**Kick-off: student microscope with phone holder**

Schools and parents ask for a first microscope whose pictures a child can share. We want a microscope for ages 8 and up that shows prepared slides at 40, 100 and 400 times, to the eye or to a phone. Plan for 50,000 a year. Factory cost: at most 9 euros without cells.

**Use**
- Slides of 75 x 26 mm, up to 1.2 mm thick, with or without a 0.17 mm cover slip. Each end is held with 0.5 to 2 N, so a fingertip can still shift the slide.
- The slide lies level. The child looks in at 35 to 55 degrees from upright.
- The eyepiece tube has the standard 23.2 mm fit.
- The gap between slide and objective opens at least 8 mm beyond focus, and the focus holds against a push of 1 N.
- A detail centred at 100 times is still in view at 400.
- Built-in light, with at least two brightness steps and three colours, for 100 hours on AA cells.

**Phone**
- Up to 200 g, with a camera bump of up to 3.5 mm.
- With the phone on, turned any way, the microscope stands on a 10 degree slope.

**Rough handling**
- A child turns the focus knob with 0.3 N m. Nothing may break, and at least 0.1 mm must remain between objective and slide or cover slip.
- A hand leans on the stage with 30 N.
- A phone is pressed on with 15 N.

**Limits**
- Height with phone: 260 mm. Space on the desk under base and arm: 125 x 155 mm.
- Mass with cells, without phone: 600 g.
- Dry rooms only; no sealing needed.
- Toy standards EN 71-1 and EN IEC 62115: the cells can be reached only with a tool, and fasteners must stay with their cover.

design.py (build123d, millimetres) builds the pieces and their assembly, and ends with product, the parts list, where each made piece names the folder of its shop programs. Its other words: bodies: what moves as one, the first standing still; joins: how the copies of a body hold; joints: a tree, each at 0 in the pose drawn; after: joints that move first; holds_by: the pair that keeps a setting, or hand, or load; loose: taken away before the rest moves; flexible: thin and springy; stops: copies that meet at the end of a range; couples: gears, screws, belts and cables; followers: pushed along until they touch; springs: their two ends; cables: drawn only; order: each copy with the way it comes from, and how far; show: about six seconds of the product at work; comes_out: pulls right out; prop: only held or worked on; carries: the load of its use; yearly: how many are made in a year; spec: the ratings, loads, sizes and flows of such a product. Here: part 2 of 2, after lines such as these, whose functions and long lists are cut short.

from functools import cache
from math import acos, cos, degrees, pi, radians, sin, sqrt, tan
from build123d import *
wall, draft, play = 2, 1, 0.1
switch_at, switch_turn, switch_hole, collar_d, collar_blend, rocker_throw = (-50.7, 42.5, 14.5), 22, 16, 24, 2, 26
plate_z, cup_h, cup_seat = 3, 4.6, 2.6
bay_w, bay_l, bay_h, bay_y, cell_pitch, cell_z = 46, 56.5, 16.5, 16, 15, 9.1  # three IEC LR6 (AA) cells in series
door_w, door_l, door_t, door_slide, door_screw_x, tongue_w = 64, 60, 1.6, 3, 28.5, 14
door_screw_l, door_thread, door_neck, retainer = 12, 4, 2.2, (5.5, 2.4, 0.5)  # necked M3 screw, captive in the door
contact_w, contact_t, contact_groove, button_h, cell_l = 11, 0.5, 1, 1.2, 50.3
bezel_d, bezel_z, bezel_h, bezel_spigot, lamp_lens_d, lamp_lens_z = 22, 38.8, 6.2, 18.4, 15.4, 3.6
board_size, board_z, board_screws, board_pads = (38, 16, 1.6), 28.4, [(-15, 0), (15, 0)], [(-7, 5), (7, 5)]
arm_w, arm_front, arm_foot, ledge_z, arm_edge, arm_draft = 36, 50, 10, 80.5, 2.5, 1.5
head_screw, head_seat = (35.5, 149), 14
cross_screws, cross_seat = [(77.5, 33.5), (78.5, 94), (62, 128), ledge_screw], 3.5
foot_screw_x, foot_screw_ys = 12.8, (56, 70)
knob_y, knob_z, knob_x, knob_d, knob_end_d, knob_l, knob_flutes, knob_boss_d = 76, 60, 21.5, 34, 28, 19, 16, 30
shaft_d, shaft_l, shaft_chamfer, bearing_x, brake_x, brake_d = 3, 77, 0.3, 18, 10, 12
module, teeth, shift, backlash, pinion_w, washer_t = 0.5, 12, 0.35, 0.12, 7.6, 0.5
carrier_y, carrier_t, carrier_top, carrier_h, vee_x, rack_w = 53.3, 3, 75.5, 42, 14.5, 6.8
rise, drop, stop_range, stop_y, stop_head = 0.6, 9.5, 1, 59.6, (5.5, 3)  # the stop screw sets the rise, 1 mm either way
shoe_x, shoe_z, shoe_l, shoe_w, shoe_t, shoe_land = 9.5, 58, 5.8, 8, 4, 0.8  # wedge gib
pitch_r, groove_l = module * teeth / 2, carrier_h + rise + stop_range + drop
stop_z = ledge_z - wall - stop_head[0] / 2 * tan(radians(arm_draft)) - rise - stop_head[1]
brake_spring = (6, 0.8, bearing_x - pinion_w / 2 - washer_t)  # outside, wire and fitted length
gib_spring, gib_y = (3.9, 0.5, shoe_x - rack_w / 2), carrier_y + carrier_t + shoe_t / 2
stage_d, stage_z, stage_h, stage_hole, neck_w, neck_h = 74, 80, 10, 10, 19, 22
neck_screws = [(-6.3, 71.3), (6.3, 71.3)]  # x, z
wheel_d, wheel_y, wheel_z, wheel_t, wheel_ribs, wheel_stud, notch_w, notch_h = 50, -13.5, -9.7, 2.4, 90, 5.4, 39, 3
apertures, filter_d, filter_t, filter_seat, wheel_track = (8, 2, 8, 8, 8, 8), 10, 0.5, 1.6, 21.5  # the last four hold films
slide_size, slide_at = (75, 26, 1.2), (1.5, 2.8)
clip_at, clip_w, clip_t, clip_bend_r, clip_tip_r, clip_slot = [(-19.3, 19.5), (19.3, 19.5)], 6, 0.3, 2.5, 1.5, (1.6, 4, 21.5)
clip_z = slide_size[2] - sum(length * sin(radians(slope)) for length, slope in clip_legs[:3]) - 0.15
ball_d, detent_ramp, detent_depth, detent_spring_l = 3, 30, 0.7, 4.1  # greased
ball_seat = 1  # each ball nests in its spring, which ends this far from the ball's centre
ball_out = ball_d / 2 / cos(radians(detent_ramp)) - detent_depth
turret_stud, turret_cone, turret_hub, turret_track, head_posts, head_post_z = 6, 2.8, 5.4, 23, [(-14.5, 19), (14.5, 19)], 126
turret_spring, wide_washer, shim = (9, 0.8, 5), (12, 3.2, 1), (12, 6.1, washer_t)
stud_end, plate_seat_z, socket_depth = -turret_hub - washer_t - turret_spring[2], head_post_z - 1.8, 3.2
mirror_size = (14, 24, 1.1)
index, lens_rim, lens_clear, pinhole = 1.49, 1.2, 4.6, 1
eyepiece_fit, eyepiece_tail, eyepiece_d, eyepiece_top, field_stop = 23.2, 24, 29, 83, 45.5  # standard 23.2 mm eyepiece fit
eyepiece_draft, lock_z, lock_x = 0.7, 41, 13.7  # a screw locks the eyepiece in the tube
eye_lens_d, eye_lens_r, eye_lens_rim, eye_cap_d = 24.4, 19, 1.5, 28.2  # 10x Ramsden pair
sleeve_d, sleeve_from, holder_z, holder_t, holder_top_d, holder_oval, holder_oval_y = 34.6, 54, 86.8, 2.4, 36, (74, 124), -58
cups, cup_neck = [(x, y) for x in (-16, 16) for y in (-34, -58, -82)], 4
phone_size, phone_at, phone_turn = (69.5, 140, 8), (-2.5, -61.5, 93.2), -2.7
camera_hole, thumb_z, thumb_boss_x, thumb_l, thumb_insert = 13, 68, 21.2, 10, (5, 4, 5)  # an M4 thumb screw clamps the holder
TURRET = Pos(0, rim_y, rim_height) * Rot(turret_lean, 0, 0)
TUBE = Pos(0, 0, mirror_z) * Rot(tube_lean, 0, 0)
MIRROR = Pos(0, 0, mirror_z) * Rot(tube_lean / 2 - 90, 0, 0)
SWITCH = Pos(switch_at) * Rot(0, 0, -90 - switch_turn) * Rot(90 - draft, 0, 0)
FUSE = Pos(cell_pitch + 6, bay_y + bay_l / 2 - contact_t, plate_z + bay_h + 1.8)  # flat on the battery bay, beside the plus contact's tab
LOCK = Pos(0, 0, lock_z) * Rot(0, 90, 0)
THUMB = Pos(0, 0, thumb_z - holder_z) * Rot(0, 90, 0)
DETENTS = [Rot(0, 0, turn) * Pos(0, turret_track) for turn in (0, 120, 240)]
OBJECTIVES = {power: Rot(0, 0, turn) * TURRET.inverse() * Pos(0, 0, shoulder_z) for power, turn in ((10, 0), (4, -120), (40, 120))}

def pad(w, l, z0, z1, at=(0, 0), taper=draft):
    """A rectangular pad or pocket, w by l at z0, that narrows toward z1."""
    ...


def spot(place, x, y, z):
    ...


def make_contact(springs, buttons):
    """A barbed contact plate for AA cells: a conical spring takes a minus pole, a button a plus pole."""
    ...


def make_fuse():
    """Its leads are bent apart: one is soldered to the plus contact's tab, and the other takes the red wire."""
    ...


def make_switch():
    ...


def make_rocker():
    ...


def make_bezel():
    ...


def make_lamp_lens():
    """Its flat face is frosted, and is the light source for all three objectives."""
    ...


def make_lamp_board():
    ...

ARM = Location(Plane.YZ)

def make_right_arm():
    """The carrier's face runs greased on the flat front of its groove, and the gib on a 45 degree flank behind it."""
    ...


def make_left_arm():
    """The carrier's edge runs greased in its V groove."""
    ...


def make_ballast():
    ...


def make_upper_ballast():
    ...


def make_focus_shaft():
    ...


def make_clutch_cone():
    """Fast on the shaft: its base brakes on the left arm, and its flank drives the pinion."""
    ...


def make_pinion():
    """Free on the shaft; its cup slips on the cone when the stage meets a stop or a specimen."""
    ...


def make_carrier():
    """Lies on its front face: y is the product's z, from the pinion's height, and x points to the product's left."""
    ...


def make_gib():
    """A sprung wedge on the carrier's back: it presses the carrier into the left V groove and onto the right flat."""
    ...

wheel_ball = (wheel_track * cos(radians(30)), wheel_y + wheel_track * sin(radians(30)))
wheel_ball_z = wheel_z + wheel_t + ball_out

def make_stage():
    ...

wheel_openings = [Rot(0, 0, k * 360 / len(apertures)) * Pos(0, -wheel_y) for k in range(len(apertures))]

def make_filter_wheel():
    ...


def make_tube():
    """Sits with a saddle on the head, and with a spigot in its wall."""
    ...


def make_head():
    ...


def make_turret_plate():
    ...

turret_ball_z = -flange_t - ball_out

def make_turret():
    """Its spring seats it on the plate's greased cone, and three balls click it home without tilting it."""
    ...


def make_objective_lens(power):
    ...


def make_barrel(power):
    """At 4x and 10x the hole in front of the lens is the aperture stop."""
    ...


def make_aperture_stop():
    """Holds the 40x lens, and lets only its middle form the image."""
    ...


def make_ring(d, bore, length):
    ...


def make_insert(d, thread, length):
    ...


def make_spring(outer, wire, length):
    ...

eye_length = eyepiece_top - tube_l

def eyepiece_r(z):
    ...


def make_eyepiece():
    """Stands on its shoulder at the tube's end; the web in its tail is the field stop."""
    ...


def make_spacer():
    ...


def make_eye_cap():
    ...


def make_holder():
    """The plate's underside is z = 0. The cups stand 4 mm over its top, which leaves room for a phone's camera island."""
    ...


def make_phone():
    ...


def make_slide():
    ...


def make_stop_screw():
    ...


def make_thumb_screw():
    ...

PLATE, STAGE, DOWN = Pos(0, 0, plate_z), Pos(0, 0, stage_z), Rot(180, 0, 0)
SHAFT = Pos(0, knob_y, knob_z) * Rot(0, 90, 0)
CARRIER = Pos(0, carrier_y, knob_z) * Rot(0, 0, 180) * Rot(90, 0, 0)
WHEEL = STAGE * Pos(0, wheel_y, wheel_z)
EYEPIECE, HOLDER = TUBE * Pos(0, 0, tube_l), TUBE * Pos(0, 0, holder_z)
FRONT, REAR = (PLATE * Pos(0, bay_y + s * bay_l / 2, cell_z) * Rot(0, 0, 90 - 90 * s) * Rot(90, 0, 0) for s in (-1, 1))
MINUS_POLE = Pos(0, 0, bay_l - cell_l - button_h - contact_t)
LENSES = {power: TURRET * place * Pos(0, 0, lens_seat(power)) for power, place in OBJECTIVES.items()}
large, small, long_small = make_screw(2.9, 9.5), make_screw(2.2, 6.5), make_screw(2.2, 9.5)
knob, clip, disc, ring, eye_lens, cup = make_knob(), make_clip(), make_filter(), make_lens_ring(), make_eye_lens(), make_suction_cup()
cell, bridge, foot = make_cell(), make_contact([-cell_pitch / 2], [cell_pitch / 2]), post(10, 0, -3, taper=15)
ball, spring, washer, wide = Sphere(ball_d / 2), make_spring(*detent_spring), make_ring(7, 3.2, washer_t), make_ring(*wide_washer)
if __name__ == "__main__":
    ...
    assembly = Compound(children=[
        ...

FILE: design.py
        PLATE * Pos(door_screw_x, bay_y, door_t) * make_ring(*retainer),  # Retainer-1
        PLATE * Pos(door_screw_x, bay_y, door_screw_l) * make_insert(4, 3, door_thread),  # Door insert-1
        FRONT * Pos(cell_pitch, 0) * make_contact([0], []),  # Minus contact-1
        REAR * Pos(cell_pitch, 0) * make_contact([], [0]),  # Plus contact-1
        FUSE * make_fuse(),  # Fuse-1
        FRONT * Pos(-cell_pitch / 2, 0) * bridge,  # Bridge contact-1
        REAR * Pos(-cell_pitch / 2, 0) * Rot(0, 0, 180) * bridge,  # Bridge contact-2

        *[end * Pos(x, 0) * MINUS_POLE * cell for end, x in ((FRONT, cell_pitch), (REAR, 0), (FRONT, -cell_pitch))],  # Cell
        SWITCH * make_switch(),  # Switch-1
        SWITCH * Rot(-rocker_throw / 2, 0, 0) * make_rocker(),  # Rocker-1
        Pos(0, 0, bezel_z) * make_bezel(),  # Bezel-1
        Pos(0, 0, bezel_z + lamp_lens_z) * make_lamp_lens(),  # Lamp lens-1
        Pos(0, 0, board_z) * make_lamp_board(),  # Lamp board-1
        *[Pos(*at, board_z) * DOWN * small for at in board_screws],  # Board screw
        ARM * make_left_arm(),  # Left arm-1
        ARM * make_right_arm(),  # Right arm-1
        ARM * Pos(*cross_screws[0], wall - arm_w / 2) * make_ballast(),  # Ballast-1
        ARM * Pos(*cross_screws[1], wall - arm_w / 2) * make_upper_ballast(),  # Upper ballast-1
        *[ARM * Pos(*at, cross_seat) * large for at in cross_screws],  # Cross screw
        *[ARM * Pos(head_screw) * side * Pos(0, 0, head_seat) * large for side in (DOWN, Pos())],  # Head screw
        *[Pos(s * foot_screw_x, y, arm_foot - wall) * DOWN * large for s in (-1, 1) for y in foot_screw_ys],  # Arm screw
        SHAFT * make_focus_shaft(),  # Focus shaft-1
        SHAFT * make_clutch_cone(),  # Clutch cone-1
        SHAFT * make_pinion(),  # Pinion-1
        SHAFT * Pos(0, 0, pinion_w / 2) * washer,  # Brake washer-1
        SHAFT * Pos(0, 0, pinion_w / 2 + washer_t) * make_spring(*brake_spring),  # Brake spring-1
        *[SHAFT * side * Pos(0, 0, knob_x) * knob for side in (DOWN, Pos())],  # Knob
        CARRIER * make_carrier(),  # Carrier-1
        CARRIER * Pos(-shoe_x, shoe_z - knob_z, carrier_t) * make_gib(),  # Gib-1
        Pos(rack_w / 2, gib_y, shoe_z) * Rot(0, 90, 0) * make_spring(*gib_spring),  # Gib spring-1
        Pos(0, stop_y, stop_z) * make_stop_screw(),  # Stop screw-1
        STAGE * make_stage(),  # Stage-1
        *[Pos(x, carrier_y + carrier_t, z) * Rot(-90, 0, 0) * long_small for x, z in neck_screws],  # Stage screw
        *[STAGE * Pos(*at, clip_z) * clip for at in clip_at],  # Clip
        *[STAGE * Pos(*at, clip_z + clip_t) * small for at in clip_at],  # Clip screw
        WHEEL * make_filter_wheel(),  # Filter wheel-1
        WHEEL * wheel_openings[2] * Pos(0, 0, filter_seat) * disc,  # Grey filter-1
        WHEEL * wheel_openings[3] * Pos(0, 0, filter_seat) * disc,  # Red filter-1
        WHEEL * wheel_openings[4] * Pos(0, 0, filter_seat) * disc,  # Green filter-1
        WHEEL * wheel_openings[5] * Pos(0, 0, filter_seat) * disc,  # Blue filter-1
        WHEEL * Pos(0, 0, -play) * DOWN * wide,  # Wheel washer-1
        WHEEL * Pos(0, 0, -play - wide_washer[2]) * DOWN * small,  # Wheel screw-1
        STAGE * Pos(*wheel_ball, wheel_ball_z) * ball,  # Ball-1
        STAGE * Pos(*wheel_ball, wheel_ball_z + ball_seat) * spring,  # Detent spring-1
        Pos() * make_head(),  # Head-1
        TUBE * make_tube(),  # Tube-1
        TURRET * make_turret_plate(),  # Turret plate-1
        *[Pos(*at, plate_seat_z) * DOWN * make_ring(6, 2.7, washer_t) for at in head_posts],  # Plate washer
        *[Pos(*at, plate_seat_z - washer_t) * DOWN * long_small for at in head_posts],  # Plate screw
        MIRROR * pad(*mirror_size[:2], 0, mirror_size[2], taper=0),  # Mirror-1
        TURRET * make_turret(),  # Turret-1
        TURRET * Pos(0, 0, -turret_hub) * DOWN * make_ring(*shim),  # Turret shim-1
        TURRET * Pos(0, 0, stud_end) * make_spring(*turret_spring),  # Turret spring-1
        TURRET * Pos(0, 0, stud_end) * DOWN * wide,  # Turret washer-1
        TURRET * Pos(0, 0, stud_end - wide_washer[2]) * DOWN * large,  # Turret screw-1
        TURRET * DETENTS[0] * Pos(0, 0, turret_ball_z) * ball,  # Ball-2
        TURRET * DETENTS[1] * Pos(0, 0, turret_ball_z) * ball,  # Ball-3
        TURRET * DETENTS[2] * Pos(0, 0, turret_ball_z) * ball,  # Ball-4
        TURRET * DETENTS[0] * Pos(0, 0, turret_ball_z - ball_seat) * DOWN * spring,  # Detent spring-2
        TURRET * DETENTS[1] * Pos(0, 0, turret_ball_z - ball_seat) * DOWN * spring,  # Detent spring-3
        TURRET * DETENTS[2] * Pos(0, 0, turret_ball_z - ball_seat) * DOWN * spring,  # Detent spring-4
        TURRET * OBJECTIVES[4] * make_barrel(4),  # Barrel 4x-1
        TURRET * OBJECTIVES[10] * make_barrel(10),  # Barrel 10x-1
        TURRET * OBJECTIVES[40] * make_barrel(40),  # Barrel 40x-1
        LENSES[4] * make_objective_lens(4),  # Lens 4x-1
        LENSES[10] * make_objective_lens(10),  # Lens 10x-1
        LENSES[40] * make_objective_lens(40),  # Lens 40x-1
        *[LENSES[power] * Pos(0, 0, lens_rim) * ring for power in (4, 10)],  # Lens ring
        LENSES[40] * Pos(0, 0, lens_rim) * make_aperture_stop(),  # Aperture stop-1
        EYEPIECE * make_eyepiece(),  # Eyepiece-1
        EYEPIECE * Pos(0, 0, wall) * eye_lens,  # Eye lens-1
        EYEPIECE * Pos(0, 0, wall + eye_lens_rim) * make_spacer(),  # Spacer-1
        EYEPIECE * Pos(0, 0, eye_length - wall) * DOWN * eye_lens,  # Eye lens-2
        EYEPIECE * Pos(0, 0, eye_length - wall) * make_eye_cap(),  # Eye cap-1
        TUBE * LOCK * Pos(0, 0, lock_x) * small,  # Lock screw-1
        HOLDER * make_holder(),  # Holder-1
        HOLDER * THUMB * Pos(0, 0, thumb_boss_x) * make_insert(*thumb_insert),  # Holder insert-1
        HOLDER * THUMB * Pos(0, 0, eyepiece_r(thumb_z - 1.5) + thumb_l) * make_thumb_screw(),  # Thumb screw-1
        *[HOLDER * Pos(at) * cup for at in cups],  # Suction cup
        TUBE * Pos(phone_at) * Rot(0, 0, phone_turn) * make_phone(),  # Phone-1
        STAGE * Pos(slide_at) * make_slide(),  # Slide-1
    ])

WHITE, BLACK, GREY = "#f4f4f6 plastic", "#15171b plastic", "#b4b8c0 plastic"
POM, SPRING, STRIP = "acetal (POM)", "spring steel", "stainless spring steel 301"
made = {
    "Dome": ("ABS", WHITE), "Bottom plate": ("ABS", WHITE), "Battery door": ("ABS", WHITE), "Left arm": ("ABS", WHITE), "Right arm": ("ABS", WHITE), "Head": ("ABS", WHITE), "Tube": ("ABS", WHITE),
    **{name: ("ABS", BLACK) for name in ("Bezel", "Knob", "Carrier", "Stage", "Filter wheel", "Turret plate", "Turret", "Lens ring", "Aperture stop", "Eyepiece", "Spacer", "Eye cap", "Holder")},
    **{f"Barrel {power}x": ("ABS", GREY) for power in OBJECTIVES},
    **{name: ("acrylic", "clear") for name in ("Lens 4x", "Lens 10x", "Lens 40x", "Eye lens")}, "Lamp lens": ("acrylic", "clear, frosted underneath"),
    **{name: ("mild steel S235", "zinc steel") for name in ("Ballast", "Upper ballast")},
    **{f"{name} spring": (SPRING, "steel") for name in ("Turret", "Brake", "Detent", "Gib")},
    "Pinion": (POM, "white plastic"), "Clutch cone": ("PA6", "white plastic"), "Focus shaft": ("cold-heading steel C10C", "zinc steel"), "Clip": (STRIP, "stainless steel"),
    "Gib": (POM, "white plastic"), "Lamp board": ("FR4", "green plastic"),
}
UP, UNDER, RIGHT, LEFT, BACK = [0, 0, 1], [0, 0, -1], [1, 0, 0], [-1, 0, 0], [0, 1, 0]
turret_axis, tube_axis, switch_axis = (Plane(place).z_dir for place in (TURRET, TUBE, SWITCH))
minus_tab = [-cell_pitch, bay_y - (bay_l - contact_t) / 2, plate_z + bay_h + 5]


def copies(name, count):
    return [f"{name}-{k + 1}" for k in range(count)]


def put(names, way, travel=20):
    return {"put": names, "from": way, "travel": travel}


def wire(colour, *points):
    return {"d": 1.2, "finish": f"{colour} plastic", "through": [["frame", *point] for point in points]}


def male(d, pitch, z0, z1):
    return [{"male": True, "d": d, "pitch": pitch, "from": [0, 0, z0], "to": [0, 0, z1]}]

def objective(power, ring):
    way = Plane(TURRET * OBJECTIVES[power]).z_dir
    steps = [{"put": [f"Barrel {power}x-1"]}, put([f"Lens {power}x-1"], way, 30), put([ring], way, 30)]
    return [{"group": f"objective {power}x", "steps": steps}, put([f"@objective {power}x"], -way)]


barrels, lenses = ([f"{name} {power}x-1" for power in (4, 10, 40)] for name in ("Barrel", "Lens"))
rings = [*copies("Lens ring", 2), "Aperture stop-1"]
filters = ["Grey filter-1", "Red filter-1", "Green filter-1", "Blue filter-1"]
contacts = ["Minus contact-1", "Plus contact-1", *copies("Bridge contact", 2)]
clicks = [(f"objective click {k}", f"Ball-{k + 1}", f"Detent spring-{k + 1}", TURRET * place * Pos(0, 0, turret_ball_z)) for k, place in enumerate(DETENTS, 1)]
_, turret_balls, click_springs, _ = map(list, zip(*clicks))
contact = {"finish": "nickel", "material": "spring steel", "flexible": True}
product = {
    "name": "Student microscope with phone holder",

    "yearly": 50000,
    "pieces": {
        **{name: {"folder": name.lower().replace(" ", "_"), "material": material, "finish": finish} for name, (material, finish) in made.items()},
        **{f"{colour} filter": {"folder": "filter", "material": "PET", "finish": f"clear {colour.lower()}"} for colour in ("Grey", "Red", "Green", "Blue")},
        **{f"{name} screw": {"bought": "TAPPING 2.9x9.5"} for name in ("Base", "Cross", "Head", "Arm", "Turret")},
        **{f"{name} screw": {"bought": "TAPPING 2.2x6.5"} for name in ("Board", "Clip", "Wheel", "Lock")},
        **{f"{name} screw": {"bought": "TAPPING 2.2x9.5"} for name in ("Stage", "Plate")},
        "Door screw": {"bought": "captive pan-head screw M3x12, necked, 4 mm of thread", "material": "mild steel S235", "finish": "zinc steel", "threads": male(3, 0.5, door_thread - door_screw_l, -door_screw_l)},
        "Stop screw": {"bought": "thread-forming socket cap screw DIN 7500 E M3x8", "material": "mild steel S235", "finish": "zinc steel", "threads": male(3, -0.5, 0, -8)},
        "Thumb screw": {"bought": "knurled nylon thumb screw M4x10", "material": "PA6", "finish": BLACK, "threads": male(4, 0.7, 0, -thumb_l)},
        "Retainer": {"bought": "nylon retaining washer for a captive M3 screw, 2.4 x 5.5 x 0.5", "material": "PA6", "finish": "white plastic", "flexible": True},
        "Door insert": {"bought": "INSERT M3x4"}, "Holder insert": {"bought": "INSERT M4x5"},
        "Brake washer": {"bought": "ISO7089 M3"}, "Plate washer": {"bought": "ISO7089 M2.5"},
        "Turret shim": {"bought": "shim washer DIN 988 6 x 12 x 0.5", "material": "mild steel S235", "finish": "steel"},
        **{f"{name} washer": {"bought": "large washer 3.2 x 12 x 1", "material": "mild steel S235", "finish": "zinc steel"} for name in ("Wheel", "Turret")},
        "Ball": {"bought": "BALL 3"}, "Foot": {"bought": "FOOT 10x3"}, "Cell": {"bought": "CELL AA"},
        "Minus contact": {"bought": "AA battery spring contact with solder tab", **contact},
        "Plus contact": {"bought": "AA battery button contact with solder tab", **contact},
        "Fuse": {"bought": "resettable fuse with radial leads, 0.1 A hold", "material": "PA6", "finish": "#d9a520 plastic"},
        "Bridge contact": {"bought": "AA battery dual contact, spring and button", **contact},
        "Switch": {"bought": "round rocker switch for a 16 mm hole, on-off, 12 V 3 A", "material": "PA6", "finish": BLACK, "grams": 4},
        "Rocker": {"bought": "round rocker switch for a 16 mm hole, on-off, 12 V 3 A", "material": "PA6", "finish": BLACK, "grams": 1},
        "Mirror": {"bought": "front-surface mirror 24 x 14 x 1.1", "material": "glass", "finish": "chrome"},
        "Suction cup": {"bought": "suction cup 18 mm with mushroom head", "material": "silicone", "finish": "black rubber"},
        "Phone": {"bought": "smartphone", "material": "glass", "finish": "#101418 plastic", "grams": 200, "prop": True},
        "Slide": {"bought": "prepared specimen slide 75 x 26", "material": "glass", "finish": "clear", "prop": True},
    },
    "bodies": {
        "frame": [],
        "pinion": ["Pinion-1"],
        "knobs": ["Focus shaft-1", "Clutch cone-1", "Brake washer-1", *copies("Knob", 2)],
        "stage": ["Carrier-1", "Stop screw-1", "Gib spring-1", "Stage-1", *copies("Stage screw", 2), *copies("Clip", 2), *copies("Clip screw", 2), "Wheel washer-1", "Wheel screw-1", "Detent spring-1", "Slide-1"],
        "gib": ["Gib-1"],
        "wheel": ["Filter wheel-1", *filters],
        "wheel ball": ["Ball-1"],
        "turret": ["Turret-1", "Turret shim-1", *barrels, *lenses, *rings, *click_springs],
        **{ball: [ball] for ball in turret_balls},
        "rocker": ["Rocker-1"],
        "holder": ["Holder-1", "Holder insert-1", *copies("Suction cup", 6)],
        "thumb screw": ["Thumb screw-1"],
        "phone": ["Phone-1"],
    },
    "joins": [
        *[[name, "Focus shaft-1", "press"] for name in ("Clutch cone-1", *copies("Knob", 2))],
        *[[name, "Bottom plate-1", "press"] for name in contacts],  # by their barbs
        ["Fuse-1", "Bottom plate-1", "glue"],  # with silicone; its lead is soldered to the plus contact
        *[[name, "Bottom plate-1", "glue"] for name in copies("Foot", 6)],  # self-adhesive
        *[[name, "Filter wheel-1", "glue"] for name in filters],
        *[[name, "Turret-1", "glue"] for name in barrels],
        *[[ring, barrel, "glue"] for ring, barrel in zip(rings, barrels)],
        *[[name, "Holder-1", "snap"] for name in copies("Suction cup", 6)],
        ["Switch-1", "Dome-1", "snap"], ["Bezel-1", "Dome-1", "glue"], ["Lamp lens-1", "Bezel-1", "glue"],
        ["Mirror-1", "Turret plate-1", "glue"], ["Eye cap-1", "Eyepiece-1", "glue"], ["Tube-1", "Head-1", "glue"],
        ["Ballast-1", "Left arm-1", "glue"], ["Upper ballast-1", "Left arm-1", "glue"],
        ["Door insert-1", "Bottom plate-1", "press"], ["Holder insert-1", "Holder-1", "press"],  # set hot
    ],
    "joints": [
        {"name": "focus", "type": "hinge", "on": "frame", "moves": "pinion", "at": [0, knob_y, knob_z], "axis": [-1, 0, 0],
         "range": [degrees(-drop / pitch_r), degrees(rise / pitch_r)], "holds_by": ["Clutch cone-1", "Left arm-1"]},
        {"name": "clutch", "type": "hinge", "on": "pinion", "moves": "knobs", "at": [0, knob_y, knob_z], "axis": [-1, 0, 0], "holds_by": ["Clutch cone-1", "Pinion-1"]},
        {"name": "lift", "type": "slide", "on": "frame", "moves": "stage", "at": [0, carrier_y, knob_z], "axis": UP, "range": [-drop, rise]},
        {"name": "gib", "type": "slide", "on": "stage", "moves": "gib", "at": [shoe_x, gib_y, shoe_z], "axis": LEFT, "range": [0, 0.5]},
        {"name": "filter", "type": "hinge", "on": "stage", "moves": "wheel", "at": [0, wheel_y, stage_z + wheel_z], "axis": UP, "holds_by": ["Ball-1", "Filter wheel-1"]},
        {"name": "filter click", "type": "slide", "on": "stage", "moves": "wheel ball", "at": [*wheel_ball, stage_z + wheel_ball_z], "axis": UP, "range": [0, ball_d / 2 - ball_out]},
        {"name": "objective", "type": "hinge", "on": "frame", "moves": "turret", "at": TURRET.position, "axis": turret_axis, "holds_by": ["Ball-2", "Turret plate-1"]},
        *[{"name": name, "type": "slide", "on": "turret", "moves": ball, "at": place.position, "axis": -turret_axis, "range": [0, ball_d / 2 - ball_out]} for name, ball, _, place in clicks],
        {"name": "switch", "type": "hinge", "on": "frame", "moves": "rocker", "at": switch_at, "axis": Plane(SWITCH).x_dir, "range": [0, rocker_throw]},
        {"name": "thumb screw", "type": "screw", "on": "holder", "moves": "thumb screw", "at": spot(TUBE, thumb_boss_x, 0, thumb_z), "axis": RIGHT, "pitch": 0.7, "range": [0, 3600], "comes_out": True},
        {"name": "holder", "type": "slide", "on": "frame", "moves": "holder", "at": spot(TUBE, 0, 0, eyepiece_top), "axis": tube_axis, "range": [0, 36], "loose": True,
         "after": {"thumb screw": 360}, "holds_by": ["Thumb screw-1", "Eyepiece-1"]},
        # The phone is peeled off its cups
        {"name": "phone", "type": "slide", "on": "holder", "moves": "phone", "at": spot(TUBE, *phone_at), "axis": tube_axis, "range": [0, 20], "loose": True},
    ],
    "stops": [{"joint": "lift", "at": end, "between": [name, "Left arm-1"]} for end, name in ((-drop, "Carrier-1"), (rise, "Stop screw-1"))],
    "couples": [{"follows": "lift", "drive": "focus", "ratio": radians(pitch_r), "between": ["Carrier-1", "Pinion-1"]}],
    "followers": [{"joint": "filter click", "between": ["Ball-1", "Filter wheel-1"], "toward": -1}, {"joint": "gib", "between": ["Gib-1", "Right arm-1"], "toward": -1},
                  *[{"joint": name, "between": [ball, "Turret plate-1"], "toward": -1} for name, ball, _, _ in clicks]],
    "springs": [
        {"copy": "Turret spring-1", "from": ["frame", spot(TURRET, 0, 0, stud_end)], "to": ["turret", spot(TURRET, 0, 0, -turret_hub - washer_t)]},
        {"copy": "Gib spring-1", "from": ["stage", [rack_w / 2, gib_y, shoe_z]], "to": ["gib", [shoe_x, gib_y, shoe_z]]},
        {"copy": "Brake spring-1", "from": ["knobs", [pinion_w / 2 + washer_t, knob_y, knob_z]], "to": ["frame", [bearing_x, knob_y, knob_z]]},
        {"copy": "Detent spring-1", "from": ["wheel ball", [*wheel_ball, stage_z + wheel_ball_z + ball_seat]], "to": ["stage", [*wheel_ball, stage_z + wheel_ball_z + ball_seat + detent_spring_l]]},
        *[{"copy": spring, "from": [ball, spot(place, 0, 0, -ball_seat)], "to": ["turret", spot(place, 0, 0, -ball_seat - detent_spring_l)]} for _, ball, spring, place in clicks],
    ],
    "cables": [  # long enough to be soldered before the bottom plate goes on
        wire("red", (spot(FUSE, 7, -0.3, 1.5), [0, -1, 0]), ([24, 30, 24.5], [0, -1, 0]), ([0, 26, 24.5], [-1, 0.2, 0]), (spot(SWITCH, 0, 2.5, -18.5), switch_axis)),
        wire("red", (spot(SWITCH, 0, -2.5, -18.5), -switch_axis), ([-27.5, 22, 23], [0.3, -0.6, 0.5]), ([*board_pads[0], board_z], [0.5, -0.5, 1])),
        wire("black", (minus_tab, [1, -0.2, 0]), ([17, -12, 24], [1, 0.5, 0]), ([21, 7, 24], [-1, 0.7, 0]), ([*board_pads[1], board_z], [-0.5, -0.2, 1])),
    ],
    "order": [
        {"put": ["Dome-1"]},
        {"group": "stand", "steps": [
            {"put": ["Left arm-1"]},
            {"group": "drive", "steps": [{"put": ["Focus shaft-1"]}, put(["Clutch cone-1"], LEFT, 40), put(["Pinion-1"], RIGHT, 55)]},
            put(["@drive"], RIGHT, 45),
            {"group": "table", "steps": [
                {"put": ["Stage-1"]}, put(["Carrier-1"], BACK), put(copies("Stage screw", 2), BACK, 30), put(["Stop screw-1"], UP), put(["Gib spring-1"], RIGHT), put(["Gib-1"], RIGHT),
                put(copies("Clip", 2), UP), put(copies("Clip screw", 2), UP),
                put(["Detent spring-1"], UNDER), put(["Ball-1"], UNDER),
                {"group": "filters", "steps": [{"put": ["Filter wheel-1"]}, put(filters, UP)]},
                put(["@filters"], UNDER), put(["Wheel washer-1"], UNDER), put(["Wheel screw-1"], UNDER)]},
            put(["@table"], RIGHT, 60), put(["Brake washer-1"], RIGHT, 40), put(["Brake spring-1"], RIGHT, 40),
            {"group": "head", "steps": [
                {"put": ["Head-1"]}, put(["Tube-1"], tube_axis, 40),
                {"group": "mirror", "steps": [{"put": ["Turret plate-1"]}, put(["Mirror-1"], -Plane(MIRROR).z_dir)]},
                put(["@mirror"], UNDER, 70), put(copies("Plate washer", 2), UNDER), put(copies("Plate screw", 2), UNDER),
                {"group": "nosepiece", "steps": [
                    {"put": ["Turret-1"]}, *objective(4, rings[0]), *objective(10, rings[1]), *objective(40, rings[2]),
                    put(click_springs, turret_axis), put(turret_balls, turret_axis)]},
                *[put([name], -turret_axis, 35) for name in ("@nosepiece", "Turret shim-1", "Turret spring-1", "Turret washer-1", "Turret screw-1")]]},
            put(["@head"], RIGHT, 50), put(["Ballast-1", "Upper ballast-1"], RIGHT, 40), put(["Right arm-1"], RIGHT, 50), put([*copies("Cross screw", len(cross_screws)), "Head screw-2"], RIGHT, 30), put(["Head screw-1"], LEFT),
            put(["Knob-1"], LEFT), put(["Knob-2"], RIGHT)]},
        put(["@stand"], UP, 45), put(copies("Arm screw", 4), UNDER),
        {"group": "lamp", "steps": [{"put": ["Bezel-1"]}, put(["Lamp lens-1"], UNDER)]},
        put(["@lamp"], UP, 8), put(["Lamp board-1"], UNDER, 35), put(copies("Board screw", 2), UNDER, 35), put(["Switch-1", "Rocker-1"], switch_axis, 25),
        {"group": "bay", "steps": [{"put": ["Bottom plate-1"]}, put(["Door insert-1"], UP), put(contacts, UNDER, 25), put(["Fuse-1"], UP)]},
        put(["@bay"], UNDER, 30), put(copies("Base screw", 4), UNDER),
        put(copies("Cell", 3), UNDER, 25),  # each goes in slanted, minus end first against its spring
        put(["Retainer-1"], UNDER), {"put": ["Battery door-1"], "path": [[door_slide, 0, 0], [0, 0, -10]]}, put(["Door screw-1"], UNDER), put(copies("Foot", 6), UNDER),
        {"group": "ocular", "steps": [{"put": ["Eyepiece-1"]}, *[put([name], tube_axis, 30) for name in ("Eye lens-1", "Spacer-1", "Eye lens-2", "Eye cap-1")]]},
        put(["@ocular"], tube_axis, 30), put(["Lock screw-1"], RIGHT),
        {"group": "adapter", "steps": [{"put": ["Holder-1"]}, put(["Holder insert-1"], RIGHT), put(copies("Suction cup", 6), tube_axis)]},
        put(["@adapter"], tube_axis, 40), put(["Thumb screw-1"], RIGHT), put(["Phone-1"], tube_axis), put(["Slide-1"], [0, -1, 0], 60),
    ],
    "show": [
        {"move": {"switch": rocker_throw}, "seconds": 0.3}, {"move": {"switch": 0}, "seconds": 0.3}, {"light": True, "seconds": 0.4},
        {"move": {"focus": -160}, "seconds": 1.3}, {"move": {"objective": 120}, "seconds": 1.3}, {"move": {"focus": 0}, "seconds": 1.3}, {"move": {"filter": 180}, "seconds": 1.2},
    ],
    "carries": [{"on": ["Stage-1"], "newtons": 1}],
    "spec": {"volts": 4.5, "watts": 0.07, "run_hours": 100, "size": [None, None, 240],
             "work": [{"drive": "focus", "by": "finger", "out": "lift", "travel": rise + drop, "newtons": 1}],
             "loads": [{"on": "Holder-1", "newtons": 15, "way": -tube_axis, "at": spot(TUBE, 0, holder_oval_y, holder_z + holder_t)},  # a phone is pressed on
                       {"joint": "focus", "newton_metres": 0.08},  # the clutch passes no more, however hard a hand turns
                       {"on": "Stage-1", "newtons": 30, "way": UNDER, "at": [0, 8, stage_z]}]},
}
product["pieces"]["Clip"]["flexible"] = True
product["pieces"]["Head"]["inside"] = product["pieces"]["Tube"]["inside"] = "matt black paint"
